Makers of tanks, vessels and heavy beams weld long seams by submerged arc, higher up and over longer runs than an operator can guide by hand. A small firm builds welding equipment for such shops, each machine to one customer's order. It needs a welding column and boom on a rail carriage. The machine brings one submerged arc head to the seam, moves it steadily along, and carries its own power source and flux equipment on a platform that turns with the column.

It works indoors, in flux dust, for two shifts a day. Flux has to reach the head at full height, and unfused flux is recovered. The boom must not fall if part of its lifting drive breaks. The column is turned only while setting up. Customers already have track, so the rail and its spacing are fixed. Each machine comes with another 6 m of track.

| Need | Target or limit |
|---|---|
| Volume | 40 a year |
| Boom travel | 7 m up, 7 m out |
| Boom's underside at its lowest | at most 1.1 m above the rail |
| Turning | a full circle |
| Load at the torch, besides the head | 150 kg |
| Load on the platform | 1500 kg |
| Carriage and boom speed | 0.1 to 2 m/min |
| Lifting speed | 2 m/min |
| Powered fine adjustment, across and in height | at least 250 mm each |
| Torch tilt | at least 20° each way |
| Wire | 3 to 6 mm; at least 3.5 m/min with 4 mm |
| Welding current | 1000 A |
| Rail | A65 to DIN 536, 1730 mm clear between heads |
| Overall height | at most 10.5 m above the floor |
| Mass with 6 m of track | at most 9 t |
| Supplies | three-phase 400 V; air at 6 bar |
| Manufacturing cost, without power source | at most €60,000 |

**Design reasoning**

## What 7 m of reach does to a 1.8 m track

The worst case is the boom fully out, square to the rails. The boom weighs about 0.9 t with its centre 3.4 m from the column's axis. The head (75 kg) and the load (150 kg) hang at about 8.6 m. The tilting moment is 9.81 × (0.9 × 3.4 + 0.225 × 8.6) = 49 kN·m.

The rail centres lie 897.5 mm from the axis. Without track the machine weighs 6.9 t, so with its load it resists 7.05 × 9.81 × 0.8975 = 62 kN·m. Of that mass, 1.85 t is ballast. Without it the figure is 46 kN·m and the machine tips. Claws under the rail heads are a reserve, with 1 mm of play.

## Main choices

| Question | Chosen | Rejected, and why |
|---|---|---|
| Ballast | Concrete poured into the welded frame | Steel plates: the same 1.85 t at many times the price per kilogram |
| Boom | One 8.6 m box sliding through a saddle | Telescopic: a second set of guides under nearly the same moment, and a slimmer inner section that sags more |
| Lift | Two chains and a brake gearmotor | Full counterweight: 1.6 t more brings the machine to 9.5 t, over the limit |
| Guides | V rollers on welded square bars | Profile rails: they need a machined face along an 8 m weldment |
| Turning | By hand, with a friction lock | Motor drive: cost for a set-up movement |

The one-piece boom has its price: drawn in, it reaches 7.9 m behind the column's axis.

## Column, boom and their rollers

The column is an 8 mm box, 500 × 485 mm. The boom is a 5 mm box, 460 × 320 mm. Each is a folded U closed by a front strip with two bevels, and the guide bars are welded on those bevels. The rollers then press in the plane of the front plate.

The boom's rollers stand 700 mm apart. The front one carries 49/0.70 + 11/2 = 75.5 kN. Its pin is held on both sides, so the plate end takes 31 kN at a 35 mm lever: 174 N/mm² in the 40 mm tip, against a yield point of about 550 in tempered 42CrMo4 of this bar size. The step beside the journal is drawn sharp: it needs a radius, and its fatigue has to be worked out. The pins are eccentric by 3 mm and set each roller 2.3 mm in or out, which takes up the error of a welded guide.

At full reach and height the boom bends about 11 mm. The column turns by 49 kN·m × 7.6 m / EI = 2.4 mrad (I = 7.5 × 10⁸ mm⁴), which adds 19 mm at the tip. The torch therefore sinks some 30 mm as the boom runs out. This is why the height adjustment is powered and can follow the seam.

## Turning, and cables through the middle

A four-point slewing ring sits on a seat sunk into the ballast, which keeps the boom low. The moment adds 4 × 49,000/(40 × 0.698) = 7 kN to the worst of the inner ring's 40 M12 bolts, well below their preload of about 60 kN.

Supply leads hang through a lined well in the ring, 190 mm inside. A swinging dog allows one full turn and no more, so the leads twist about 100° per metre.

## Drives

| Axis | Needs | Has |
|---|---|---|
| Travel | up to 0.84 kN, 1% of the weight with both loads | 3 kN; 3 × 135 × 13/42 = 125 N·m at the gearmotor |
| Lift | 1.6 t × 9.81 = 16 kN | 28 kN; 0.93 kW at the chain from a 2.2 kW motor |
| Boom | about 1.4 kN, 1% of the roller loads | 3.5 kN; 140 N·m at a 40 mm pinion radius |
| Cross slide | friction | 2.16 kN |
| Height slide | 190 kg, or 1.9 kN, at full load | 2.16 kN rated, 3 kN peak, from a 36:1 gearmotor; 25:1 would give only 1.5 kN |
| Wire feed | set by conduit and straightener | 25 N·m, or 1 kN at 24 mm; the roller's grip allows about 0.15 × 1200 N/sin 20° = 0.5 kN |

Travel and boom each have the same 42 V gearmotor with encoder, for a speed range of 20 to 1. The lift has one speed: 1400/470 turns of a 21-tooth sprocket give 2.0 m/min.

The chains pull on a rocker. When the pull falls below about 3 kN a chain, a spring (1.9 kN at 100 mm, against a 30 mm chain lever) swings a pawl into a ladder on the column. The rungs are 100 mm apart. A 37 kg weight inside the column keeps the chains' tails taut.

## Head, flux and welding current

Two equal ball-screw slides are crossed at the boom's tip, and a slit clamp holds the tilt. At full tilt the load puts up to 1.5 kN × 0.28 m = 420 N·m on it, which at 40 mm radius needs 420/(0.15 × 0.04) = 70 kN of grip. That is far beyond a hand knob, so an M12 screw draws the clamp shut. Tightened to 85 N·m it pulls 85/(0.18 × 0.012) = 39 kN and presses the spigot from both sides, 78 kN before the jaw's leverage. The spigot's three M8 screws pass the moment on, with 420/(3 × 0.026) = 5.4 kN each. The feed roller's 40° groove grips the wire about three times as hard as a flat roller would. Roller, jaws and inlet guide are changed for each wire size.

Only the wire, the feed body with its rollers, and the torch are live. Phenolic laminate insulates them from the motor, and a laminate block insulates the slides from the boom. Two 120 mm² leads carry 500 A each, 4.2 A/mm².

Air presses flux from a 6 bar tank up to a closed hopper. The tank's wall sees 0.6 × 394/(2 × 3) = 39 N/mm². A suction unit and separator above the tank take flux back. The pick-up hose, the wire drum and its conduit are the customer's.

## Making 40 a year

Nothing here repays a mould or a press tool.

| Pieces | Material | Process |
|---|---|---|
| Column and boom shells, platform | S235 | cut, folded, welded |
| Saddle, cheeks, claws | S355 | cut from plate; pin seats finished after welding |
| Foot plate, ring seat | S355 | cut; faced and drilled after welding |
| Guide bars, axles | 42CrMo4 | bright bar |
| Guide rollers, pins, pinion | 42CrMo4 | turned; rollers ground, pinion hobbed |
| Wheels | C45 | turned |
| Slide parts, feed body | aluminium 6061 | extrusion; milled |
| Contact tube and jaws | copper | turned, milled |
| Tank and separator | S235 | rolled, spun, welded |
| Cabinet, hopper | DC01 | cut, folded, welded |
| Insulators | phenolic laminate | sawn, milled, turned |

Rails, slewing ring, bearings, chains, rack, gearmotors, switchgear, power source and suction unit are bought.

## Cables, erection and service

One cable chain hangs beside the column from half its height, and one lies in a tray on the boom. Inside the boom the leads lie in a duct.

Erection runs upward: track, carriage, column on its ring, then the saddle lowered over the column's top, the tail weight, the hoist, and the boom fed through its rollers. Platform, flux tower, cabinet and head follow. A plugged hole in the foot plate reaches each outer ring screw in turn, so they can be retightened with the column standing.

## Check against the brief

| Target | Verdict |
|---|---|
| 40 a year | hours a machine to be worked out; the main special tooling is an extrusion die for the slide bodies and two spinning mandrels |
| 7 m up and out | met: 7000 mm each between limit switches |
| Lowest underside | met: 950 mm of 1100 |
| Full circle | met: 360° |
| 150 kg at the torch | missed beyond about 3° of tilt to the torch's side, where the spigot slips on its screws; otherwise stable, 49 against 62 kN·m; the height slide lifts 1.9 kN with 2.16 kN rated, but its ball screw can run back without power, so it needs a brake or a gearmotor shown to hold; the tilt clamp needs 70 kN of grip and has 78 kN, if its screw is tightened to 85 N·m, to be tested with the head's own weight |
| 1500 kg on the platform | met when spread: 7.5 kN × 0.62 m an arm gives 48 N/mm² at the bolt holes, against 235 in S235 |
| Speeds | lift met: 2.0 m/min; boom and carriage need 8.0 and 7.6 turns a minute from their gearmotors, to be confirmed from the data sheet; smooth running at 0.1 m/min to be tested |
| Fine adjustment | met: 290 mm each between limit switches |
| Tilt | met: 25° each way |
| Wire | 3.9 m/min with 4 mm, against 3.5, if conduit and straightener take less than the grip's 0.5 kN, which has to be measured; other sizes to be tested |
| 1000 A | to be tested for heating |
| Rail | met: A65, 1730 mm clear |
| Height | met: 9.36 m of 10.5 |
| Mass | met: 7.9 t of 9, or 8.4 t with the ballast still to be added |
| Supplies | met: a 400 V inlet, and an air filter and tank for 6 bar |
| Flux at full height, and its recovery | not shown: both to be tested with the hoses at full lift |
| Flux dust, two shifts | open: slides are covered, but the guide rollers' bearings need seals, which the model lacks |
| No fall | missed as drawn, and to be tested once changed: the boom can drop about 100 mm before the pawl holds. Low on the column little but the boom's own 11 mm of sag gives way, and a dead stop multiplies the load by 1 + √(1 + 2 × 100/11) = 5.4, to 265 kN·m at full reach against the 62 that tips the machine, so the pawl needs a shock absorber, its force and stroke to be worked out together with the claws. The model below has neither this absorber nor the slack-chain switches named under the weak spots yet, and each of them holds up its release |
| Cost | not costed, and due before release; concrete, hand turning, welded guide bars and the missing counterweight serve it |

Weak spots, each open until its change or test is done:

- The catch feels the sum of both chains. One broken chain leaves the other carrying everything and does not trip it, so chains need regular inspection. Each chain also needs a slack-chain switch of its own that stops the lift. Both chain arms are pinned to one shaft, so the switch has to sense a sprung anchor, and at the upper end stop only 35 mm is free between anchor and hoist plate: spring, anchor and switch are to be worked out.
- The boom's 5 mm wall takes 75 kN at one roller. This needs a load test.
- With the boom out over the rear axle, the driven front axle keeps 34.6 − 49/2 = 10.1 kN and may slip. It needs a friction of 0.07; if it slips in a test, the rear axle must be driven too.
- With the boom out over a corner, the opposite wheel can lift until its claws touch: 17.3 − 34.6/3.59 − 34.6/4 = −1.0 kN. About 0.45 t more ballast must hold it down.
- At full tilt and full load the spigot's three screws need 5.4 kN each, and friction gives about 0.15 × 17 = 2.6 kN. As the wire runs 112 mm beside the tilt axis, that holds only up to about 3° to the torch's side. The head can then slip by 0.5/26 = 0.019 rad, or 1.1°, until the screws bear in their 9 mm holes, which moves the torch about 8 mm. The joint needs dowels or another positive lock.
- The guide bars' 42CrMo4 can harden and crack beside the welds. Preheating and weld procedure have to be worked out.
- The tank needs its pressure test and the inspector's acceptance of S235. The bends of its cone and head see more than the wall and are still to be calculated.

design.py (build123d, millimetres) builds the pieces and their assembly, and ends with product, the parts list, where each made piece names the folder of its shop programs. Part 1 of 7:

FILE: design.py
"""Welding column and boom, 7 x 7 m, on a rail carriage, with one submerged arc head."""

import math

from build123d import *


RIGHT, LEFT, BACK, FRONT, UP, DOWN = (1, 0, 0), (-1, 0, 0), (0, 1, 0), (0, -1, 0), (0, 0, 1), (0, 0, -1)
BOTH = (-1, 1)
ROOT2 = math.sqrt(2)
PITCH = {3: 0.5, 4: 0.7, 5: 0.8, 6: 1, 8: 1.25, 10: 1.5, 12: 1.75, 16: 2, 20: 2.5}
SINK, KEY_ROOM = 2.26, 0.3  # a countersink in screw diameters, and the room over a key
CUP_FIT = 0.03  # N7 seats for the rollers' cups
WASHER = {5: (5.3, 10, 1), 6: (6.4, 12, 1.6), 8: (8.4, 16, 1.6), 10: (10.5, 20, 2), 12: (13, 24, 2.5), 16: (17, 30, 3)}  # ISO 7089: bore, outside, thickness
EDGE_LIP, EDGE_T = 8, 2  # the protector round an opening for cables
CLEAR = {3: 3.4, 4: 4.5, 5: 5.5, 6: 6.6, 8: 9, 10: 11, 12: 13.5, 16: 17.5}

# ---- Track: crane rail A65 to DIN 536 on a sole plate
GAUGE, RAIL_L, RAIL_H, RAIL_HEAD, RAIL_FOOT = 1730, 6000, 75, 65, 175
SOLE_W, SOLE_T = 300, 10  # grouted level on site
RAIL_TOP = SOLE_T + RAIL_H
RAIL_X = (GAUGE + RAIL_HEAD) / 2
CLAMP_W, CLAMP_T, CLAMP_TOE, CLAMP_BOLT_X = 70, 20, 75, 125
LONG_CLAMP_L, SHORT_CLAMP_L, CLAMP_FOOT_L, ANCHOR_PITCH = 360, 160, 250, 180
CLAMP_STATIONS = (-2900, -1500, 0, 1500, 2900)
CLEAT, SOLE_ANCHORS = (60, CLAMP_W, 8), (130, 240)
CLEAT_X = (RAIL_FOOT + CLEAT[0] + 1) / 2
STOP_L, STOP_W, STOP_PITCH = 80, 60, 40
RAIL_STOP_H = 60
RAIL_STOP_Y = (RAIL_L - STOP_L) / 2

# ---- Carriage
CAR_W, CAR_L, CAR_H = 2100, 2380, 485
DECK = RAIL_TOP + CAR_H
CORNER_W, CORNER_T, CORNER_GAP = 220, 15, 10
FRAME_L = CAR_L - 2 * CORNER_T
FRAME_H, FRAME_FLANGE, FRAME_T = 160, 65, 8
FRAME_Z = DECK - FRAME_H / 2
SOFFIT = DECK - FRAME_H + FRAME_T
CORNER_BOLTS = (90, 70)
CORNER_PAD = (140, 120, 20)
CLAW_T, CLAW_X, CLAW_BOLT_Z, CLAW_TOE = 15, 60, (125, 175), 26
CLAW_PLAY, CLAW_ROOM = 1, 7  # under the rail's head, and beside it, where the wheels' flanges touch first
TRAVEL_SWITCH_Z = 220
BEAM_X, LONG_BEAM, CROSS_BEAM, CROSS_BEAM_Y = 765, (120, 80, 6), (100, 50, 5), 300
BELLY_TOP, BELLY_BOTTOM, BELLY_H = (1300, 1120), (660, 600), 150
SOCKET_D, SOCKET_T = 127, 5
SOCKET_Y = FRAME_L / 2 - FRAME_FLANGE - SOCKET_D / 2
CABLE_WELL_D, WELL_LINER_T, PUDDLE_FLANGE = 200, 5, (260, 5)
WELL_Z = SOFFIT - BELLY_H
WHEEL_D, WHEEL_FLANGE_D, WHEEL_HUB_D, WHEELBASE = 270, 298, 120, 2000
WHEEL_FACE, WHEEL_THROAT, WHEEL_BACK, WHEEL_HUB_END, WHEEL_PIN_Z = 40, -34, -55, -88, -72
WHEEL_DISH_D, WHEEL_DISH = 220, 4
AXLE_D, AXLE_Z = 70, RAIL_TOP + WHEEL_D / 2  # bright bar h9, which slides into bores H7
AXLE_L = 2 * (RAIL_X + WHEEL_FACE - WHEEL_DISH)
WHEEL_PIN_D, CROSS_PIN_D = 16, 12
BLOCK_H, BLOCK_L, BLOCK_W, BLOCK_BOLTS, BLOCK_FOOT = 80, 280, 70, 220, 25  # pillow block with a spherical roller bearing
INSERT_R, INSERT_RACE_R = 45, 55
PEDESTAL_PLATE, PEDESTAL_TUBE = (290, 80, 25), (150, 80, 8)
PEDESTAL_Z = AXLE_Z + BLOCK_H + PEDESTAL_PLATE[2]
TRAVEL_MOTOR = (630, -670, 290)
MOTOR_BRACKET_W, MOTOR_BRACKET_T, MOTOR_BRACKET_FOOT, MOTOR_BRACKET_DROP, MOTOR_SLOT = 200, 10, 195, 90, 16
GEARMOTOR_BOLTS, GEARMOTOR_SHAFT_D, GEARMOTOR_SHAFT_L, GEARMOTOR_KEY, GEARMOTOR_L = 92, 25, 66, (8, 15.5), 345
GEARMOTOR_FLANGE, FLANGE_BOLTS, FLANGE_SLOT = (180, 124, 12), (158, 92), 6  # the slots set the pinion's mesh
TRAVEL_CHAIN_PITCH, TRAVEL_CHAIN_ROLLER, TRAVEL_TOOTH_W, TRAVEL_TEETH, TRAVEL_CHAIN_X = 19.05, 12.2, 11.1, (13, 42), 664  # 12B-1
MOTOR_HUB, AXLE_HUB = (52, 28, 17), (110, 54, -25)  # diameter, length and place of the set screw
AXLE_KEY, AXLE_KEY_DEPTH = (20, 12, 56), 7.5  # DIN 6885 A
AXLE_KEY_TOP = AXLE_D / 2 - AXLE_KEY_DEPTH + AXLE_KEY[1]
SUPPLY_PLATE, SUPPLY_Y, SUPPLY_Z, SUPPLY_SCREWS, INLET_SCREWS = (420, 105, 6), -690, 400, (360, 35), (150, -20)
RELIEF_AT, RELIEF, RELIEF_CABLES = (-BEAM_X, SUPPLY_Y), (30, 110, 62), ((-30, 28), (4, 10), (32, 16))  # cable clamp: place across it and bore
TRAVEL = RAIL_L / 2 - STOP_L - CAR_L / 2

# ---- Slew
SLEW = 19
SEAT_D, SEAT_BORE, SEAT_T = 1180, 600, 25
SEAT_Z = SOFFIT + LONG_BEAM[1] + CROSS_BEAM[1]
RING_D, RING_RACE, RING_BORE, RING_H, RING_SECTION_H = 816, 744, 672, 56, 44.5  # four-point ball slewing ring
RING_OUTER_PCD, RING_INNER_PCD, RING_BOLTS, RING_BOLT_SEAT = 790, 698, 40, 31.5  # M12, grade 10.9
RING_PILOT, SEAT_GROOVE, FOOT_GROOVE = 2, (364, RING_D / 2 + 0.25), (RING_BORE / 2 - 0.25, 380)  # machined after welding; they centre the rings
SEAT_HOLD_PCD, FOOT_HOLD_PCD, ACCESS_D = 660, 400, 24  # four M8 hold each plate on the machine
SEAT_TOP = SEAT_Z + SEAT_T
RING_Z = SEAT_TOP - RING_PILOT
FOOT_Z = RING_Z + RING_H - RING_PILOT
FOOT_L, FOOT_CORNER, FOOT_W, FOOT_T = 1080, 940, 880, 40
LOCK_AT, LOCK_D, LOCK_L, LOCK_RISE, LOCK_TURN = (-440, 330), 20, 60, 10, 60
LOCK_LEVER, LOCK_HUB_D, LOCK_GRIP, LOCK_PIN_D, LOCK_PIN_ARM = (280, 40, 12), 60, (28, 100), 16, 70
LOCK_GUIDE, SHOE_D, LINING_T = (76, 8, 40), 59.8, 5
SHOE_L = FOOT_Z + FOOT_T + LOCK_RISE - LOCK_L - SEAT_TOP - LINING_T
DOG_ANGLE, DOG_SWING, DOG_T, DOG_W, DOG_PIN_ARM, DOG_PIVOT_D, DOG_PIN_D = 222, 25, 30, 35, 90, 16, 25
PEG_R, PEG_D, PEG_BUFFER, DOG_ARM = 450, 30, (60, 45), 115

# ---- Column, in its own frame: the boom's tip points to -x, the saddle is on the +y face
STROKE, LOWEST, NEAREST = 7000, 950, 715
OVERRUN = 15  # from each limit switch to its end stop
COL_Z, COL_TOP = FOOT_Z + FOOT_T, 8920
COL_L = COL_TOP - COL_Z
COL_W, COL_BACK, COL_FACE, COL_BEVEL, COL_T, COL_BEND, COL_BAR = 500, -220, 265, 60, 8, 12, 40
COL_BAR_Y = COL_FACE - COL_T / 2  # the rollers press in the front plate's plane
COL_BAR_X = COL_W / 2 - COL_BEVEL + COL_T / 2 + COL_BAR / ROOT2
COL_BAR_Z = COL_Z + 120  # leaves a spanner room at the ring's bolts
COL_BAR_L = (COL_TOP - COL_BAR_Z) / 2  # two lengths to a guide
VENT_D, COL_VENTS = 30, range(2000, 7200, 1700)
LIFT_EYE = (20, 8590, 110)
HAND_HOLE = (1000, 200)
CABLE_SLOT = (-135, 1330, 240, 64)
CHAIN_OUTLET, OUTLET_CORNER = (-55, 5560, 240, 90), 20
CABLE_SADDLE, CABLE_SADDLES = (139.7, 4, 290), ((-85, 2200), (155, 5470))  # the leads hang from these tubes
DIAPHRAGM_Z, DIAPHRAGM_EDGE, DIAPHRAGM_HOLE = range(2400, 7600, 1700), 125, (-50, 380, 240)
LADDER_W, LADDER_T, LADDER_Z, LADDER_PITCH, LADDER_RUNGS, LADDER_WINDOW = 90, 15, 1480, 100, 72, (44, 60)
CAP_T, CAP_LIP, CAP_SLOT = 20, 20, (480, 56)
STOP_PAD_T, STOP_H, LIFT_STOP_X = 16, 30, 76
SWITCH_L, SWITCH_W, SWITCH_H, SWITCH_SCREWS, SWITCH_GAP = 118, 40, 38, 45, 8
LIFT_SWITCH_Y, SWITCH_CABLE_HOLE, GROMMET_D, FLAG_W = 140, (80, 8100), 16, 40
EARTH_AT, EARTH_STUD = (-150, 1560), (6, 16)
JUNCTION_AT, JUNCTION, JUNCTION_SCREWS, JUNCTION_HOLE = (-55, 955), (220, 240, 90), 264, 50
FILTER_AT, FILTER_SCREWS = (10, 1230), 70

# ---- Hoist
LIFT_CHAIN_PITCH, HOIST_TEETH, CHAIN_X = 31.75, 21, 140  # 20B-1
HOIST_R = LIFT_CHAIN_PITCH / 2 / math.sin(math.pi / HOIST_TEETH)
HOIST_PLATE_T, HOIST_PLATE, HOIST_TAIL = 20, (400, -200, 440), (240, -520)
HOIST_BASE = COL_TOP + CAP_T + HOIST_PLATE_T
HOIST_PLATE_BOLTS = [(x, y) for x in (-165, 165) for y in (-165, -40, 85)]
HOIST_CABLE_HOLE, HOIST_EARTH = (105, -105, 40), (165, -105)
GEARBOX_W, GEARBOX_L, GEARBOX_H, GEARBOX_AXIS, GEARBOX_HUB = 170, 300, 388, 170, 200
GEARBOX_BOLTS, HOIST_MOTOR_RISE = (110, 210), 60
HOIST_Z = HOIST_BASE + GEARBOX_AXIS
HOIST_SHAFT_D, HOIST_SHAFT_L, HOIST_SPROCKET_L = 70, 398, 100
HOIST_KEY, HOIST_KEY_DEPTH, HOIST_KEY_AT = (20, 12, 90), 7.5, (-150, -50, 50, 150)  # DIN 6885 A
END_WASHER_D, END_WASHER_T = 90, 10
GUARD_W, GUARD_T, GUARD_APRON, GUARD_BACK, GUARD_FRONT = 380, 5, 90, -160, 160
WEIGHT, WEIGHT_TOP = (474, 200, 50), 8700
WEIGHT_GUIDE, WEIGHT_GUIDE_Z, WEIGHT_GUIDE_L = (60, 30, 3), 1100, 3900
ANCHOR_D, ANCHOR_STUD, ANCHOR_H = 16, 24, 55

# ---- Guide rollers, the same on column and boom
ROLLER_D, ROLLER_W, ROLLER_APEX, ROLLER_RELIEF = 200, 52, 84, 4
TAPER_D, TAPER_BORE, TAPER_W, ROLLER_SHOULDER_D = 80, 50, 20, 70  # taper roller bearing 32010
PIN_THROW, PIN_TIP_D, PIN_NECK_D, PIN_FLANGE_D, PIN_FLANGE_T, PIN_PCD, PIN_SLOT = 3, 40, 60, 104, 10, 82, 100  # sets a roller 2.3 in or out
PIN_FLATS, PIN_HEAD_H = 36, 10
PIN_FIT, CHEEK_GAP, CHEEK_T = 0.03, 6.5, 20
SPACER_D, COL_SPACER, BOOM_SPACER = 62, 10, 22  # the spacers are faced at assembly to set the bearings' play
PIN_SEAT = ROLLER_W / 2 + CHEEK_GAP + CHEEK_T

# ---- Boom
BOOM_L, BOOM_H, BOOM_W, BOOM_T, BOOM_BEND, BOOM_BEVEL, BOOM_BAR, BOOM_END_T = 8600, 460, 320, 5, 10, 50, 35, 20
BOOM_BAR_Y = BOOM_T / 2  # the rollers press in the front plate's plane
BOOM_BAR_Z = BOOM_H / 2 - BOOM_BEVEL + BOOM_T / 2 + BOOM_BAR / ROOT2
BOOM_BAR_L = BOOM_L / 2  # two lengths to a track
BOOM_SHELL_L = BOOM_L - 2 * BOOM_END_T
BOOM_VENTS, BOOM_DIAPHRAGM_X = range(1570, 7200, 1400), range(1200, 7600, 2100)
BOOM_WINDOW, WINDOW_CORNER = (160, 85, 200, 170), 25
BOOM_INLET = (4330, 90, 440, 150)
DUCT_X, DUCT_W, DUCT_H, DUCT_T = (30, 4050), 150, 50, 2
DUCT_Z = BOOM_WINDOW[1] - BOOM_WINDOW[3] / 2
MODULE, PINION_TEETH, PINION_W, PINION_HUB_D, PINION_HUB_L, BACKLASH = 4, 20, 32, 50, 26, 0.5
PINION_START, PINION_SET_SCREW = 10, 13
TOOTH = math.pi * MODULE
RACK_TEETH, RACK_W, RACK_H, RACK_START, RACK_TIP_Z, RACK_BOLT_Z = 672, 30, 36, 78, -70, -47
RACK_L = RACK_TEETH * TOOTH
RACK_STRIP, RACK_BOLT_TEETH = (RACK_L / 2, 40, 10), 14
STRIP_BOLTS = [n * TOOTH - RACK_L / 4 for n in range(RACK_BOLT_TEETH // 2, RACK_TEETH // 2, RACK_BOLT_TEETH)]
STRIP_DOWELS = [s * x for s in BOTH for x in (RACK_BOLT_TEETH * TOOTH, RACK_L / 4 - RACK_BOLT_TEETH * TOOTH)]  # at both ends of each of the rack's four lengths
RACK_BOLTS, RACK_DOWELS = ([k * RACK_L / 4 + x for k in (1, 3) for x in places] for places in (STRIP_BOLTS, STRIP_DOWELS))
BOOM_STOP_Z = 25
REACH, HEIGHT = 2850, 990

# ---- Saddle
SADDLE_Z = RAIL_TOP + HEIGHT + BOOM_H / 2
SADDLE_W, SADDLE_H, SADDLE_T, SADDLE_SIDE_T, SADDLE_LID_T, SADDLE_REAR, SADDLE_THROAT = 970, 900, 25, 25, 15, 120, 510
SADDLE_INSIDE = SADDLE_W - 2 * SADDLE_SIDE_T
SADDLE_Y = COL_BAR_Y + ROLLER_W / 2 + COL_SPACER
SADDLE_FACE = SADDLE_Y + SADDLE_T
BOOM_ROLLER_Y = SADDLE_FACE + BOOM_SPACER + ROLLER_W / 2
SADDLE_FRONT = BOOM_ROLLER_Y + PIN_SEAT
BOOM_Y = BOOM_ROLLER_Y - BOOM_BAR_Y
COL_ROLLER = (COL_BAR_X + COL_BAR / ROOT2 + ROLLER_APEX, 385)
BOOM_ROLLER = (350, BOOM_BAR_Z + BOOM_BAR / ROOT2 + ROLLER_APEX)
CHEEK_H, CHEEK_NOSE = 120, 70
TONGUE = (26, -10, 160)
BOOM_SWITCH = (SADDLE_FACE + 8, BOOM_STOP_Z + STOP_W / 2 + 4 + SWITCH_L / 2)
TRUNKING_AT, TRUNKING, TRUNKING_SCREWS = (145, 205), (470, 40, 25), 400
PINION_AT = (365, RACK_TIP_Z + MODULE - MODULE * PINION_TEETH / 2)
PINION_HOLE_D = 95
CATCH_RISE, CATCH_OUT, ARM_ROCK, CATCH_SHAFT_D, CATCH_SHAFT_L, CATCH_T, CATCH_LEVER = 60, 30, 9, 40, 320, 25, 30
CATCH_Y, CATCH_Z = SADDLE_FACE + CATCH_OUT, SADDLE_H / 2 + CATCH_RISE
CATCH_PLAY = 0.04
CATCH_HUB_D, CATCH_LUG_T, CATCH_TOE, CATCH_PAD, CATCH_NOTCH = 64, 20, 45, 60, (50, 175, 82)
CATCH_LUG_X = (35, CHAIN_X - (CATCH_T + CATCH_LUG_T + 1) / 2)
PAWL_TIP, PAWL_BACK, CATCH_SPRING_DROP = (COL_FACE + LADDER_T + 6 - CATCH_Y, -200), -15, 100
CATCH_SWING = math.degrees(math.asin((CATCH_Y - COL_FACE) / math.hypot(*PAWL_TIP)) - math.atan(PAWL_TIP[0] / PAWL_TIP[1]))
CATCH_SPRING_D, CATCH_SPRING_WIRE, CATCH_SPRING_COILS, CATCH_SPRING_FREE = 38, 6, 6, 91  # trips below 3 kN of chain pull
SPRING_PILOT_D, SPRING_PILOT_L, SPRING_SEAT_T = 25, 12, 3
CATCH_SPRING_L = SADDLE_FRONT - CHEEK_T - CATCH_Y - PAWL_BACK - SPRING_SEAT_T
HOIST_Y = CATCH_Y + CATCH_LEVER - HOIST_R
WEIGHT_Y = HOIST_Y - HOIST_R
LIFT = (LOWEST - OVERRUN - HEIGHT, LOWEST + STROKE + OVERRUN - HEIGHT)
EXTEND = (NEAREST - OVERRUN - REACH, NEAREST + STROKE + OVERRUN - REACH)
LIFT_SWITCH_Z = [SADDLE_Z + end + s * (FLAG_W / 2 - OVERRUN) - (SWITCH_L - SWITCH_W) / 2 for s, end in zip(BOTH, LIFT)]  # the flag then covers half of the switch's head
FLAG_L = (SADDLE_INSIDE - COL_W) / 2 - SWITCH_H - SWITCH_GAP

# ---- Cable chains
BRIDGE_W, BRIDGE_LEG, BRIDGE_T, BRIDGE_Y, BRIDGE_BOLT_Y, BRIDGE_BOLT_DROP = 200, 90, 6, (-330, 960), (170, 280, 390), 55
LIFT_CHAIN_W, LIFT_CHAIN_H, LIFT_CHAIN_R, LIFT_CHAIN_Y, LIFT_CHAIN_TOP, LIFT_CHAIN_LOOP = 250, 80, 190, -205, 5200, 1110
CHAIN_POST = (120, 50, 6)
BOOM_CHAIN_W, BOOM_CHAIN_H, BOOM_CHAIN_R, BOOM_CHAIN_ANCHOR, BOOM_CHAIN_LOOP = 250, 80, 150, 4750, 6000
CHAIN_BAR_PITCH, CHAIN_END_HOLE, CHAIN_END_PITCH = 208, 55, 120
TRAY_W, TRAY_H, TRAY_T, TRAY_BEND = 270, 70, 3, 5
TRAY_L = BOOM_L - BOOM_END_T - BOOM_CHAIN_ANCHOR
TRAY_Z = SADDLE_H / 2 - 2 * BOOM_CHAIN_R - TRAY_T
BOOM_CHAIN_Y = BOOM_Y + BOOM_W + TRAY_W / 2

# ---- Platform, flux tower and power source
ARM_X, ARM, ARM_Y, ARM_BOLT_Y = 390, (80, 150, 8), (-1380, -110), (-165, -390)
ARM_SLEEVE = (30, 6)
PLATFORM_L, PLATFORM_T, PLATFORM_Y, PLATFORM_APRON, PLATFORM_KERB = 1600, 10, (-1415, -600), 120, 100
PLATFORM_Z = COL_Z + ARM[1] + PLATFORM_T
TOWER_X, POST_Y, POST_W, POST_T, POST_TOP, POST_CAP_T = -580, -880, 120, 5, 3100, 5
POST_FOOT, POST_BOLTS = (260, 200, 15), (200, 140)
VESSEL_D, VESSEL_T, VESSEL_Y = 400, 3, -1200
TANK_TOP, TANK_CONE_Z, TANK_BANDS, TANK_BRACKET_Z = 1720, 1207, (1400, 1650), 1525
HEAD_DISH, HEAD_KNUCKLE, HEAD_FLAT_D, HEAD_SKIRT = VESSEL_D, VESSEL_D / 10, 100, 12  # dish and knuckle radii as in DIN 28011, for 6 bar
SEPARATOR_Z, SEPARATOR_TOP, SEPARATOR_BANDS, SEPARATOR_BRACKET_Z = 2110, 2770, (2285, 2535, 2715), 2410
CONE_H, CONE_LIP, CONE_FLAT_D, CONE_T = 140, 30, 110, 3
BAND_W, NECK_D, NECK_T, NECK_L, NECK_THREAD = 40, 88.9, 4, 40, (20, 2.309)  # pipe thread R 3
LID_D, LID_T, RIM_T, LID_EAR_R, LID_EAR_D, LID_EAR_ANGLES = 460, 6, 15, 255, 70, (115, 295)
GASKET_T, LID_GAP = 5, 3.5  # the foam is squeezed by 30%
SPIGOT_D, SPIGOT_T, SPIGOT_L, SPIGOT_AT = 48.3, 2.6, 200, (100, 0)
SPIGOT_DIP, SIEVE_Z, SIEVE_RING, SIEVE = 300, 2200, (20, 3), (388, 20)  # the flux is let out low, over a sieve that keeps the slag back
SUCTION_STUB_D, SUCTION_STUB_T, SUCTION_STUB_L, SUCTION_STUB_AT, SUCTION_PIPE = 60.3, 2.9, 50, (95, 125), (205, 450)
BRACKET_PLATE, BRACKET_BOLTS, RIB_W, RIB_T, RIB_PITCH = (170, 290, 12), (134, 250), 150, 8, 150
STRAP = (170, 40, 10)
VACUUM_AT, VACUUM_D, VACUUM_BOLTS, SHELF_Z, SHELF_T, SHELF_D, GUSSET = (-250, -910), 350, 200, 2600, 10, 300, (300, 200, 8)
FITTING_R, FITTING_ANGLES, FITTING_SOCKET = 95, (150, 290), (32, 30, 20)
TANK_OUTLET, OUTLET_PIPE, OUTLET_THREAD, OUTLET_SOCKET_Y = (885, 60), (33.25, 3, 200), (18, 2.309), -60  # pipe thread R 1
SKIRT_TOP, SKIRT_WINDOW = TANK_CONE_Z - CONE_LIP, (44, 860, 1000)  # angle, sill and top of the hand hole to the outlet
SOURCE_AT, SOURCE, SOURCE_FOOT_H, SOURCE_BOLTS = (340, -1055), (552, 646, 1010), 110, (590, 560)
SOURCE_EYE, SOURCE_VENT_PITCH = (60, 32), 160

# ---- Cabinet, seen from its door
CABINET_AT, CABINET_W, CABINET_H, CABINET_D, CABINET_T, DOOR_D = (-260, 2115), 600, 800, 220, 2, 25
CABINET_BOLTS, CABINET_RAIL = (536, 680), (580, 40, 12)
DOOR_FRAME_W, DOOR_FRAME_T = 20, 3  # body and door each carry a frame, with the gasket between them
DOOR_Z = CABINET_D + LID_GAP
PANEL, PANEL_RISE, PANEL_BOLTS = (500, 730, 5), 12, (460, 680)
PANEL_Z = CABINET_T + PANEL_RISE + PANEL[2]
GLAND_X, GLAND_Z, GLAND_D = range(-220, 221, 55), 90, 25
BUTTON_D, BUTTON_Z, STOP_BUTTON_Y, ISOLATOR_Y = 22, 110, 15, -105
HINGE_Y, HINGE_SCREWS, DOOR_SCREW, DOOR_LUG = 280, 24, (265, 310), (50, 30, 8)
CABINET_EARTH, DOOR_EARTH = (-260, 170), (-240, -340)
DRIVE_AT, DRIVE_SCREWS = [(-200, 200), (-105, 200)], 214
DIN_X, DIN_Y, DIN_L, DIN_SCREWS = 90, (240, 50, -220), 270, 250  # top-hat rail to EN 60715
TRANSFORMER_AT, TRANSFORMER_SCREWS = (-160, -220), (140, 160)
BOARD_AT, BOARD, BOARD_CORNER, BOARD_HOLES, BOARD_RISE = (-160, -15), (160, 100, 1.6), 3, (150, 90), 10
BOARD_CHANNELS, BOARD_EDGE_ROW, BOARD_INLET = (-58, -40, -22, 10, 28, 46), 42, (-72, 12)
BOARD_POSTS = [(i * BOARD_HOLES[0] / 2, j * BOARD_HOLES[1] / 2) for i in (-1, 0, 1) for j in BOTH]

# ---- Boom tip
HEAD_AT, HEAD_TUBE, HEAD_FLANGE, HEAD_BOLTS = (160, -145), (120, 6, 400), (200, 160, 15), (160, 110)
INSULATOR_T, INSERT_L, INSERT_FLANGE_T, INSERT_RECESS = 30, 22, 4, 6  # the head mounts with four M12 screws
INSERTS = {12: (18, 28), 8: (14, 22)}  # thread: body and flange; each is drawn against its flange, through the laminate
BOX_ARM, BOX_AT, BOX_TURN, BOX_SHELF, BOX, BOX_SCREWS = (60, 4, 470), (505, 690, 160), -40, (480, 300, 5), (230, 300, 235), 140
BOX_PAD = (180, 140, 10)
PENDANT, PENDANT_AT, HOOK, HOOK_SCREWS = (170, 225, 60), (-30, 175), (140, 195, 6), (60, (-65, -25))
HOOK_MIDDLE, HOOK_NOTCH, PENDANT_HOOK = (10, 7.5), (42, 90), (40, 30, 4)  # the remote unit hangs in the notch, and is lifted off for work
LEAD_HOOK_AT, LEAD_HOOK_W, LEAD_HOOK_T, LEAD_HOOK_L, LEAD_HOOK_FOOT, LEAD_HOOK_TIP = (260, 110), 40, 5, 145, 70, 35
HANK_R, HANK_TURNS = 130, 11  # 10 m of lead reach the floor from the highest lift

# ---- Head slides: x out of the slide, y across it, z along it
SLIDE_STROKE, SLIDE_W, SLIDE_H, SLIDE_WEB, SLIDE_WALL, SLIDE_END_T = 300, 150, 55, 10, 12, 20
RUNNER_L, RUNNER_W, RUNNER_STEM, RUNNER_BACK, RUNNER_FACE, RUNNER_BOLTS, BODY_BOLTS = 150, 124, 50, 13, 75, 90, (40, 90)
RUNNER_TOP, TABLE_W, TABLE_SCREW_Y, TABLE_SINK = 56, 134, 57, (9.5, 6)
SLIDE_COVER_W, SLIDE_COVER_T, SLIDE_COVER_STEP, SLIDE_COVER_SCREW_Y = 102, 2, 12, 25  # passes through the runner, and keeps flux off screw and rails
SLIDE_COVER_X = RUNNER_TOP + 1
SENSOR_D, SENSOR_L, SENSOR_X, SENSOR_Z, SENSOR_GAP = 8, 30, 28, 220, 1.5  # they see the guide blocks 5 before the buffers do
BUFFER_D, BUFFER_L, BUFFER_AT = 20, 20, (45, 40)
SLIDE_L = SLIDE_STROKE + RUNNER_L + 2 * BUFFER_L
SLIDE_AXIS, GUIDE_Y, GUIDE_W, GUIDE_L, GUIDE_PITCH, GUIDE_SINK = 34, 43, 15, 460, 60, 5.3  # profile rail HGR15
GUIDE_BLOCK, GUIDE_BLOCK_Z, GUIDE_BLOCK_SCREWS = (28, 34, 61.4), 44, 26  # block HGH15CA
RUNNER_SEAT = SLIDE_WEB + GUIDE_BLOCK[0]
SCREW_D, SCREW_LEAD, NUT_D, NUT_L, NUT_BOLTS = 16, 5, 28, 32, 38  # ball screw 1605
SLIDE_BEARING, FLOAT = (12, 28, 8), 2  # 6001, free to slide in the idle end
THRUST_BEARING, THRUST_SHOULDER_D, SCREW_NUT = (12, 32, 15.9), 26, (22, 4)  # 3201 and lock nut KM 1 in the drive end
RETAINER_D, RETAINER_T, RETAINER_PCD = 52, 3, 42
SLIDE_END_SCREWS = [(x, y * (SLIDE_W - SLIDE_WALL) / 2) for x in (14, 42) for y in BOTH]
SLIDE_END_H, DRIVE_END_Y, SLIDE_MOTOR_Y, SLIDE_MOTOR_SCREWS, SHAFT_HOLE_D = 68, (-165, 80), -120, 44, 22
PULLEY_D, PULLEY_Z, PULLEY_SHAFT_D = 37, 9, 10  # 24 teeth, 5M
PULLEY_L = 24
COVER_H, COVER_T, COVER_SCREW_Y = 42, 2.5, (-88, 60)

# ---- Head, about the feed roller's axis
TILT = 25
TILT_CLAMP_W, TILT_CLAMP_T, TILT_LUG, TILT_SCREW, TILT_SLIT = 124, 40, (70, 102), (82, 26), 3
TILT_D, TILT_FLANGE_D, TILT_FLANGE_T, TILT_L, TILT_PIN_D, TILT_PIN_R, TILT_MOTOR_R = 80, 96, 8, 40, 10, 30, 26
TILT_WASHER_T, TILT_PLAY = 2, 0.1  # two PTFE-faced washers at the flange take the head's overhang
FEED_REACH, FEED_BOX, FEED_MOTOR_D, FEED_SHAFT_D, FEED_KEY = 243, 130, 110, 20, (6, 12.5)
TILT_RECESS, TILT_SLOT_DEPTH = (TILT_FLANGE_D + 1, TILT_FLANGE_T + 2 * TILT_WASHER_T + 0.1), 9
FEED_BODY_T, FEED_LUG_H, FEED_STEP, FEED_BORE = 25, 18, 12, 36
FEED_BOLTS = [(38, 45), (38, -45), (-5, 50)]
FEED_INSULATOR_T, FEED_BUSH, FEED_BUSH_FLANGE = 5, (12, 8.4), (20, 3)  # only feed body and torch carry the welding voltage
FEED_ROLLER_D, FEED_ROLLER_W, FEED_ROLLER_Z, WIRE_D = 49, 22, 28, 4  # feed roller and jaws are made to suit each wire from 3 to 6
FEED_HUB_FLATS, FEED_HUB_L, HUB_KEYWAY_R, FEED_GROOVE_ANGLE, FEED_ROOT_R = 30, 26, 1.5, 40, 21
WIRE_X, WIRE_Z = -24, 41.5
INLET_PLATE, INLET_PLATE_SCREWS, FEED_TOP = (24, 54, 6), (7, 18), 62
IDLER_D, IDLER_SPACER, LEVER_T, LEVER_PIVOT, LEVER_BACK = 30, (16, 10.5), 10, (-15, 45), -17
IDLER_W, IDLER_GROOVE = 9, 1
LEVER_SHOULDER, LEVER_SHIM, LEVER_NOTCH, LEVER_SWING = (10, 12), (16, 10.1, 1.5), (6, 7), 3
KNOB_STUD, KNOB_POINT, DISC_SPRINGS = 45, (6, 13), (12.5, 6.2, 9)  # six pairs of disc springs, 10.2 high when free, press with 1200 N
STRAIGHTEN_DROP, FIXED_ROLLER_DROP, FEED_LUG = 85, 125, (-96, -78, -110, 25)
TUBE_CLAMP, TUBE_CLAMP_DROP, TUBE_CLAMP_BOLTS, TUBE_SLIT = (80, 65, 45), 180, 58, 3
CONTACT_D, CONTACT_BORE, CONTACT_L, CONTACT_FLATS, CONTACT_FLAT_L = 35, 7, 245, 28, 36
CONTACT_MOUTH, JAW_HEEL, JAW_RELIEF, JAW_DROP, JAW_SWING = 14, 33, 1, 0.5, 1.2  # one jaw rocks on its heel, clear of the tube's end
JAW_W, JAW_T, JAW_TOE, JAW_SCREWS, JAW_GAP, JAW_HOLE_D = 22, 6, 28, (10, 26), 0.75, 6.4
JAW_FUNNEL, JAW_SHOULDER = (10, 60), (6, 12)  # diameter and angle of the lead-in, and the sprung jaw's screws
JAW_SPRINGS = (12.5, 6.2, JAW_SHOULDER[1] - JAW_T - JAW_RELIEF)  # eight disc springs, 6.8 high when free; both stacks press the toe on the wire with 150 N
SLEEVE_D, SLEEVE_L = 41, 40  # keeps the welding voltage off the nozzle
COLLAR_D, COLLAR_BORE, COLLAR_H, COLLAR_DROP = 56, SLEEVE_D + 0.3, 20, 345
NOZZLE_D, NOZZLE_T, NOZZLE_L, NOZZLE_LEAN, NOZZLE_MOUTH, LINK_T = 32, 2, 110, 25, (-42, -420), 5
HOPPER_AT, HOPPER_W, HOPPER_T, HOPPER_TOP, HOPPER_WALL, HOPPER_FUNNEL, HOPPER_THROAT = (-300, -20), 200, 2, 430, 245, 95, 50
HOPPER_RIM_D, HOPPER_RIM_H, OUTLET_D, OUTLET_L = 180, 40, 38, 50
HOPPER_FLANGE_T, HOPPER_VENT_D, HOPPER_LID_PCD, HOPPER_LID_T, HOPPER_FILTER = 6, 140, 160, 3, (138, 60, 2)  # the conveying air leaves through a filter
HOPPER_INLET = (-50, -90)
HOPPER_BRACKET_T, HOPPER_BOLTS = 8, [(-40, -35), (-40, 35), (30, 0)]


# ---------------------------------------------------------------- Features that many pieces share

XZ, YZ = Location(Plane.XZ), Location(Plane.YZ)
STANDING = (Align.CENTER, Align.CENTER, Align.MIN)
HANGING = (Align.CENTER, Align.CENTER, Align.MAX)
CUT = Mode.SUBTRACT


def on(point, face=UP, x=None):
    """The place at a point whose z looks along face."""
    return Location(Plane(point, x_dir=x, z_dir=face))


def grid(size, at=(0, 0)):
    return [(at[0] + i * size[0] / 2, at[1] + j * size[1] / 2) for i in BOTH for j in BOTH]


def polar(radius, angle):
    return radius * math.cos(math.radians(angle)), radius * math.sin(math.radians(angle))


def bolt_circle(pcd, count):
    return [polar(pcd / 2, 360 * (k + 0.5) / count) for k in range(count)]


def level(points, z):
    return [(x, y, z) for x, y in points]


def block(x, y, z, mode=Mode.ADD):
    with Locations((min(x), min(y), min(z))):
        Box(max(x) - min(x), max(y) - min(y), max(z) - min(z), align=Align.MIN, mode=mode)


def boss(d, point, way, length, mode=Mode.ADD):
    with Locations(on(point, way)):
        Cylinder(d / 2, length, align=STANDING, mode=mode)


def holes(d, points, depth, face=UP):
    """Holes from points on a face, to a flat floor or right through."""
    with Locations(*[on(p, face) for p in points]):
        Cylinder(d / 2, depth, align=HANGING, mode=CUT)


def drilled(d, points, depth, face=UP):
    """Blind holes that end in the drill's point."""
    holes(d, points, depth, face)
    with Locations(*[on(p, face) * Pos(0, 0, -depth) for p in points]):
        Cone(0, d / 2, 0.3 * d, align=HANGING, mode=CUT)


def tapped(d, points, depth, face=UP):
    """Blind threads, drilled three pitches deeper."""
    holes(d, points, depth, face)
    drilled(round(d - PITCH[d] + 0.01, 1), points, depth + 3 * PITCH[d], face)


def countersunk(d, points, depth, face=UP):
    holes(CLEAR[d], points, depth, face)
    with Locations(*[on(p, face) for p in points]):
        Cone(0, SINK * d / 2, SINK * d / 2, align=HANGING, mode=CUT)


def folded(points, t, r):
    """The section of a sheet t thick that lies to the left of a line, with bends of inner radius r."""
    pts = [Vector(p) for p in points]
    ways = [(b - a).normalized() for a, b in zip(pts, pts[1:])]
    lefts = [Vector(-w.Y, w.X) for w in ways]
    edges, ends = [], []
    for offset in (0, t):
        here = start = pts[0] + lefts[0] * offset
        for k in range(1, len(pts) - 1):
            turn = math.copysign(1, ways[k - 1].cross(ways[k]).Z)
            radius = r + t if turn > 0 else r
            centre = pts[k] - ways[k - 1] * radius * math.tan(math.acos(ways[k - 1].dot(ways[k])) / 2) + lefts[k - 1] * turn * radius
            arc = [centre + n * (offset - turn * radius) for n in (lefts[k - 1], (lefts[k - 1] + lefts[k]).normalized(), lefts[k])]
            edges += [Edge.make_line(here, arc[0]), Edge.make_three_point_arc(*arc)]
            here = arc[2]
        ends.append((start, pts[-1] + lefts[-1] * offset))
        edges.append(Edge.make_line(here, ends[-1][1]))
    edges += [Edge.make_line(a, b) for a, b in zip(*ends)]
    return Face(Wire.combine(edges)[0])


def bevelled_face(width, bevel, t):
    """The line of a box's front plate, whose ends leave a weld groove against the shell."""
    half = width / 2
    return [(half - t / 2, t / 2 - bevel), (half - bevel, 0), (bevel - half, 0), (t / 2 - half, t / 2 - bevel)]


def turned(profile):
    """A body of revolution about z from its half section (r, z)."""
    with BuildSketch(Plane.XZ) as section:
        Polygon(*profile, align=None)
    revolve(section.sketch, Axis.Z)


def prism(points, height, plane=Plane.XY, mode=Mode.ADD):
    with BuildSketch(plane) as outline:
        Polygon(*points, align=None)
    extrude(outline.sketch, height, dir=plane.z_dir, mode=mode)


def plate(length, width, t, corner=0):
    with BuildSketch() as outline:
        RectangleRounded(length, width, corner) if corner else Rectangle(length, width)
    extrude(outline.sketch, t)


def box_section(w, h, wall, length):
    """A rectangular hollow section along z."""
    with BuildSketch() as section:
        RectangleRounded(w, h, 2 * wall)
        RectangleRounded(w - 2 * wall, h - 2 * wall, wall, mode=CUT)
    extrude(section.sketch, length)


def pipe(d, wall, length):
    with BuildSketch() as section:
        Circle(d / 2)
        Circle(d / 2 - wall, mode=CUT)
    extrude(section.sketch, length)


def channel_section(w, h, wall, length):
    """A channel along x with its back on z = 0."""
    block((-length / 2, length / 2), (-w / 2, w / 2), (0, h))
    block((-length / 2, length / 2), (wall - w / 2, w / 2 - wall), (wall, h), CUT)


def keyed_bore(d, key, z):
    boss(d, (0, 0, z[0]), UP, z[1] - z[0], CUT)
    block((0, key[1] + KEY_ROOM), (-key[0] / 2, key[0] / 2), z, CUT)


def ring_groove(radii, z):
    with BuildSketch(Plane.XY.offset(z[0])) as outline:
        Circle(radii[1])
        Circle(radii[0], mode=CUT)
    extrude(outline.sketch, z[1] - z[0], mode=CUT)


def thread(d, start, way, length, male=False, pitch=None):
    return {"male": male, "d": d, "pitch": pitch or PITCH[d], "from": list(start), "to": list(Vector(start) + Vector(way) * length)}


# ---------------------------------------------------------------- Standard parts

SOCKET_HEAD = {3: 5.5, 4: 7, 5: 8.5, 6: 10, 8: 13, 10: 16, 12: 18}
HEXAGON = {6: (10, 4, 5.2), 8: (13, 5.3, 6.8), 10: (16, 6.4, 8.4), 12: (18, 7.5, 10.8), 16: (24, 10, 14.8), 20: (30, 12.5, 18)}


def hexagon(flats, z, mode=Mode.ADD):
    with BuildSketch(Plane.XY.offset(z[0])) as outline:
        RegularPolygon(flats / 2, 6, major_radius=False)
    extrude(outline.sketch, z[1] - z[0], mode=mode)


def make_fastener(name):
    """A screw, nut, washer or dowel from its standard's name."""
    standard, size = name.split()
    d, *rest = [float(n) for n in size.lstrip("M").split("x")]
    with BuildPart() as part:
        if standard == "ISO2338":
            turned([(0, 0), (0.4 * d, 0), (d / 2, d / 10), (d / 2, rest[0] - d / 10), (0.4 * d, rest[0]), (0, rest[0])])
        elif standard == "ISO4032":
            hexagon(HEXAGON[d][0], (0, HEXAGON[d][2]))
            boss(d, (0, 0, 0), UP, d, CUT)
        elif standard == "ISO7089":
            bore, outside, t = WASHER[d]
            pipe(outside, (outside - bore) / 2, t)
        elif standard == "ISO10642":
            turned([(0, 0), (0, -rest[0]), (d / 2, -rest[0]), (d / 2, -0.62 * d), (1.12 * d, 0)])
        else:
            boss(d, (0, 0, 0), DOWN, rest[0])
            if standard == "ISO4017":
                hexagon(HEXAGON[d][0], (0, HEXAGON[d][1]))
            elif standard == "ISO4762":
                boss(SOCKET_HEAD[d], (0, 0, 0), UP, d)
            elif standard == "TAPPING":
                boss(1.9 * d, (0, 0, 0), UP, 0.8 * d)
    return part.part


def make_sleeve(d, bore, length):
    """A bearing ring, spacer or spring."""
    with BuildPart() as part:
        pipe(d, (d - bore) / 2, length)
    return part.part


def make_ball_ring(size, outer):
    bore, d, w = size
    r = (bore + d) / 4 + (0.02 if outer else 0)
    seat = (d if outer else bore) / 2
    with BuildPart() as part:
        turned([(seat, 0), (r, 0), (r, w / 2 - 2), (r + 2, w / 2), (r, w / 2 + 2), (r, w), (seat, w)])
    return part.part


def make_tube_plug(w, h, wall):
    """Closes a hollow section; z = 0 is the tube's end."""
    with BuildPart() as part:
        plate(w, h, 4, 2 * wall)
        with BuildSketch():
            RectangleRounded(w - 2 * wall + 0.04, h - 2 * wall + 0.04, wall + 0.02)
            RectangleRounded(w - 2 * wall - 6, h - 2 * wall - 6, wall, mode=CUT)
        extrude(amount=-15)
    return part.part


def opening(length, width, corner=None):
    """A round hole, a slot or a window for cables."""
    with BuildSketch() as outline:
        RectangleRounded(length, width, corner) if corner else SlotOverall(length, width) if length > width else Circle(width / 2)
    return outline.sketch


def make_edge_guard(t, length, width, corner=None, lip=EDGE_LIP, lining=EDGE_T):
    """Lines an opening in a wall that reaches from z = 0 to t."""
    wall, outside, inside = (opening(length + 2 * grow, width + 2 * grow, corner and corner + grow) for grow in (0, lip, -lining))
    with BuildPart() as part:
        extrude(wall, t)
        extrude(outside, -EDGE_T)
        extrude(Pos(0, 0, t) * outside, EDGE_T)
        extrude(inside, t + EDGE_T, both=True, mode=CUT)
    return part.part


def make_shoulder_screw(d, length, thread_d, thread_l):
    """ISO 7379; z = 0 is the shoulder's end."""
    r, head = d / 2 - 0.03, 0.75 * d
    with BuildPart() as part:
        turned([(0, -thread_l), (thread_d / 2, -thread_l), (thread_d / 2, 0), (r, 0), (r, length), (head, length), (head, length + 0.7 * d), (0, length + 0.7 * d)])
    return part.part


def make_weld_stud():
    d, length = EARTH_STUD
    with BuildPart() as part:
        boss(d + 4, (0, 0, 0), UP, 2)
        boss(d, (0, 0, 0), UP, length)
    return part.part


def make_knob(d, shank, neck, grip=50, point=None):
    """A star knob on a threaded stud; z = 0 is its shoulder."""
    with BuildPart() as part:
        with BuildSketch(Plane.XY.offset(neck)):
            Circle(grip / 2)
            with PolarLocations(0.58 * grip, 7):
                Circle(0.13 * grip, mode=CUT)
        extrude(amount=0.35 * grip)
        boss(2 * d, (0, 0, 0), UP, neck)
        boss(d, (0, 0, 0), DOWN, shank)
        if point:
            boss(point[0], (0, 0, -shank), DOWN, point[1])
    return part.part


def make_limit_switch():
    with BuildPart() as part:
        plate(SWITCH_L, SWITCH_W, SWITCH_H, 5)
        holes(CLEAR[5], [(s * SWITCH_SCREWS / 2, 0, SWITCH_H) for s in BOTH], SWITCH_H)
    return part.part


def make_gearmotor():
    """Travel and boom drive: flange at z = 0, then gearbox, DC motor and encoder."""
    with BuildPart() as part:
        with BuildSketch():
            RectangleRounded(124, 124, 14)
        extrude(amount=-140)
        with BuildSketch():
            RectangleRounded(*GEARMOTOR_FLANGE[:2], 10)
        extrude(amount=-GEARMOTOR_FLANGE[2])
        with BuildSketch():
            with Locations(*grid(FLANGE_BOLTS)):
                SlotCenterToCenter(FLANGE_SLOT, CLEAR[8])
        extrude(amount=-GEARMOTOR_FLANGE[2], mode=CUT)
        boss(104, (0, 0, -140), DOWN, 175)
        boss(60, (0, 0, -315), DOWN, GEARMOTOR_L - 315)
        holes(GEARMOTOR_SHAFT_D + 0.06, [(0, 0, 0)], 40)
        holes(36, [(0, 0, -30)], 10)
        holes(8, level(grid((GEARMOTOR_BOLTS,) * 2), 0), 22)
    return part.part


def make_output_shaft(d, length, key=None):
    """The turning part of a gearmotor, with its key."""
    with BuildPart() as part:
        boss(d - 0.02, (0, 0, -39.9), UP, length + 39.9)
        boss(d + 8, (0, 0, -39.9), UP, 9.8)
        if key:
            block((0, key[1]), (0.02 - key[0] / 2, key[0] / 2 - 0.02), (length - key[2], length - 2))
    return part.part


def tip_radius(pitch, teeth):
    return pitch / 2 / math.sin(math.pi / teeth) + 0.22 * pitch


def sprocket_teeth(pitch, teeth, roller, width):
    """The toothed disc of a sprocket, about z = 0."""
    with BuildSketch() as outline:
        Circle(tip_radius(pitch, teeth))
        with PolarLocations(pitch / 2 / math.sin(math.pi / teeth), teeth):
            Circle(roller / 2, mode=CUT)
        with PolarLocations(pitch / 2 / math.sin(math.pi / teeth), teeth):
            Polygon((0, -0.45 * roller), (pitch / 3, -0.42 * pitch), (pitch / 3, 0.42 * pitch), (0, 0.45 * roller), align=None, mode=CUT)
    extrude(outline.sketch, width / 2, both=True)


def belt_line(r0, r1, span):
    """The area that a belt encloses round two wheels on the x axis."""
    lean = math.degrees(math.acos((r0 - r1) / span))
    (ax, ay), (bx, by) = polar(r0, lean), polar(r1, lean)
    return Face(Wire([Edge.make_three_point_arc((ax, ay), (-r0, 0), (ax, -ay)), Edge.make_line((ax, -ay), (span + bx, -by)),
                      Edge.make_three_point_arc((span + bx, -by), (span + r1, 0), (span + bx, by)), Edge.make_line((span + bx, by), (ax, ay))]))


def chain_sides(width, height, length):
    for s in BOTH:
        block((0, height), length, (s * width / 2, s * (width / 2 - 12)))


def chain_foot(width):
    block((0, 6), (0, 2 * CHAIN_END_HOLE), (-width / 2, width / 2))
    holes(CLEAR[6], [(0, CHAIN_END_HOLE, s * CHAIN_END_PITCH / 2) for s in BOTH], 6, LEFT)


def make_cable_chain(width, height, length):
    """The fixed run, along y from its anchor, as one piece; the bend and the moving run go with the cables"""
    with BuildPart() as part:
        chain_sides(width, height, (0, length))
        with Locations(*[(x, y, 0) for x in (4, height - 4) for y in range(CHAIN_BAR_PITCH, int(length), CHAIN_BAR_PITCH)]):
            Box(8, 40, width)
        chain_foot(width)
    return part.part


def make_chain_end(width, height):
    """The bracket at a cable chain's moving end."""
    with BuildPart() as part:
        chain_sides(width, height, (CHAIN_END_HOLE + 10, 2 * CHAIN_END_HOLE))
        chain_foot(width)
    return part.part


# ---------------------------------------------------------------- Track

RAIL_STOP_BOLTS = [(0, s * RAIL_STOP_Y + k * STOP_PITCH / 2, RAIL_H) for s in BOTH for k in BOTH]


def make_rail():
    half = [(RAIL_FOOT / 2, 0), (RAIL_FOOT / 2, 10), (68, 10), (19, 20), (19, 45), (RAIL_HEAD / 2, 45), (RAIL_HEAD / 2, RAIL_H - 4), (RAIL_HEAD / 2 - 4, RAIL_H)]
    with BuildPart() as part:
        prism(half + [(-x, z) for x, z in half[::-1]], RAIL_L, Plane.XZ.offset(-RAIL_L / 2))
        holes(12, RAIL_STOP_BOLTS, 26)
    return part.part


def make_sole_plate():
    with BuildPart() as part:
        plate(RAIL_L, SOLE_W, SOLE_T)
        holes(16, [(x, s * CLAMP_BOLT_X, SOLE_T) for x in CLAMP_STATIONS for s in BOTH], SOLE_T)
        countersunk(12, [(*p, SOLE_T) for x in CLAMP_STATIONS for p in grid(SOLE_ANCHORS, (x, 0))], SOLE_T)  # floor anchors
    return part.part


def make_rail_cleat():
    """Holds the rail to gauge, and lengthens the clamp bolt's thread."""
    with BuildPart() as part:
        plate(*CLEAT)
        holes(16, [(CLAMP_BOLT_X - CLEAT_X, 0, CLEAT[2])], CLEAT[2])
    return part.part


def rail_clamp(length):
    """Spans from the rail's foot to its own; the bolt between them draws its toe down on the rail."""
    with BuildPart() as part:
        plate(length, CLAMP_W, CLAMP_T)
        holes(CLEAR[16], [(CLAMP_BOLT_X - CLAMP_TOE - length / 2, 0, CLAMP_T)], CLAMP_T)
    return part.part


def make_long_clamp():
    return rail_clamp(LONG_CLAMP_L)


def make_short_clamp():
    return rail_clamp(SHORT_CLAMP_L)


def make_clamp_foot():
    with BuildPart() as part:
        plate(CLAMP_FOOT_L, CLAMP_W, CLAMP_T)
        holes(CLEAR[16], [(s * ANCHOR_PITCH / 2, 0, CLAMP_T) for s in BOTH], CLAMP_T)  # floor anchors
    return part.part


def stop_block(height, d):
    with BuildPart() as part:
        plate(STOP_L, STOP_W, height)
        holes(d, [(s * STOP_PITCH / 2, 0, height) for s in BOTH], height)
    return part.part


def make_rail_stop():
    return stop_block(RAIL_STOP_H, CLEAR[12])


# ---------------------------------------------------------------- Carriage

def frame_channel(length):
    channel_section(FRAME_H, FRAME_FLANGE, FRAME_T, length)
    for s in BOTH:  # mitres
        prism([(s * length / 2, 0), (s * length / 2, FRAME_FLANGE), (s * (length / 2 - FRAME_FLANGE), FRAME_FLANGE)], FRAME_H, Plane.XZ.offset(-FRAME_H / 2), CUT)

def make_end_channel():
    with BuildPart() as part:
        frame_channel(CAR_W)
        holes(CLEAR[12], [(*p, 0) for s in BOTH for p in grid(CORNER_BOLTS, (s * RAIL_X, 0))], FRAME_T, DOWN)
    return part.part


SUPPLY_BOLTS = [(SUPPLY_Y + s * SUPPLY_SCREWS[0] / 2, SUPPLY_Z + SUPPLY_SCREWS[1]) for s in BOTH]


def make_side_channel():
    with BuildPart() as part:
        frame_channel(FRAME_L)
        holes(8, [(y, z - FRAME_Z, 0) for y, z in SUPPLY_BOLTS], FRAME_T, DOWN)
    return part.part


def make_long_beam():
    with BuildPart() as part:
        box_section(*LONG_BEAM, FRAME_L - 2 * FRAME_T)
    return part.part


def make_cross_beam():
    with BuildPart() as part:
        box_section(*CROSS_BEAM, 2 * BEAM_X + LONG_BEAM[0])
    return part.part


def make_corner_pad():
    with BuildPart() as part:
        plate(*CORNER_PAD)
        holes(12, level(grid(CORNER_BOLTS), CORNER_PAD[2]), CORNER_PAD[2])
    return part.part


def make_lifting_socket():
    with BuildPart() as part:
        pipe(SOCKET_D, SOCKET_T, FRAME_H)
    return part.part


def make_pedestal():
    with BuildPart() as part:
        box_section(*PEDESTAL_TUBE, SOFFIT - PEDESTAL_Z)
    return part.part


def make_pedestal_plate():
    with BuildPart() as part:
        plate(*PEDESTAL_PLATE)
        holes(16, [(s * BLOCK_BOLTS / 2, 0, PEDESTAL_PLATE[2]) for s in BOTH], PEDESTAL_PLATE[2])
    return part.part


def make_ring_seat():
    with BuildPart() as part:
        pipe(SEAT_D, (SEAT_D - SEAT_BORE) / 2, SEAT_T)
        ring_groove(SEAT_GROOVE, (SEAT_T - RING_PILOT, SEAT_T))
        holes(12, level(bolt_circle(RING_OUTER_PCD, RING_BOLTS), SEAT_T), SEAT_T)
        holes(8, level(bolt_circle(SEAT_HOLD_PCD, 4), SEAT_T), SEAT_T)
        holes(PEG_D, [(*polar(PEG_R, DOG_ANGLE + 180), SEAT_T)], SEAT_T)
    return part.part


def make_concrete():
    """Poured into the upturned frame; z = 0 is the floor."""
    x, y = CAR_W / 2 - FRAME_T, FRAME_L / 2 - FRAME_T
    lip = FRAME_FLANGE - FRAME_T
    with BuildPart() as part:
        with BuildSketch(Plane.XY.offset(SOFFIT - BELLY_H)):
            Rectangle(*BELLY_BOTTOM)
        with BuildSketch(Plane.XY.offset(SOFFIT)):
            Rectangle(*BELLY_TOP)
        loft(ruled=True)
        block((-x, x), (-y, y), (SOFFIT, DECK - FRAME_T))
        block((lip - x, x - lip), (lip - y, y - lip), (SOFFIT, DECK))
        for s in BOTH:
            with Locations((s * BEAM_X, 0, SOFFIT)):
                Box(LONG_BEAM[0], 2 * y, LONG_BEAM[1], align=STANDING, mode=CUT)
            with Locations((0, s * CROSS_BEAM_Y, SEAT_Z)):
                Box(2 * BEAM_X + LONG_BEAM[0], *CROSS_BEAM[:2], align=HANGING, mode=CUT)
        with Locations(*level(grid((2 * RAIL_X, 2 * y - CORNER_PAD[2])), FRAME_Z)):
            Box(CORNER_PAD[0], CORNER_PAD[2], CORNER_PAD[1], mode=CUT)
        holes(SOCKET_D + 0.4, [(0, s * SOCKET_Y, DECK) for s in BOTH], FRAME_H)
        holes(SEAT_D + 4, [(0, 0, DECK)], DECK - SEAT_Z)
        holes(CABLE_WELL_D, [(0, 0, DECK)], DECK)
        holes(PUDDLE_FLANGE[0], [(0, 0, SOFFIT)], PUDDLE_FLANGE[1])
        holes(12, [(-x, *p) for p in SUPPLY_BOLTS], 8, LEFT)  # the threads are plugged for the pour
    return part.part
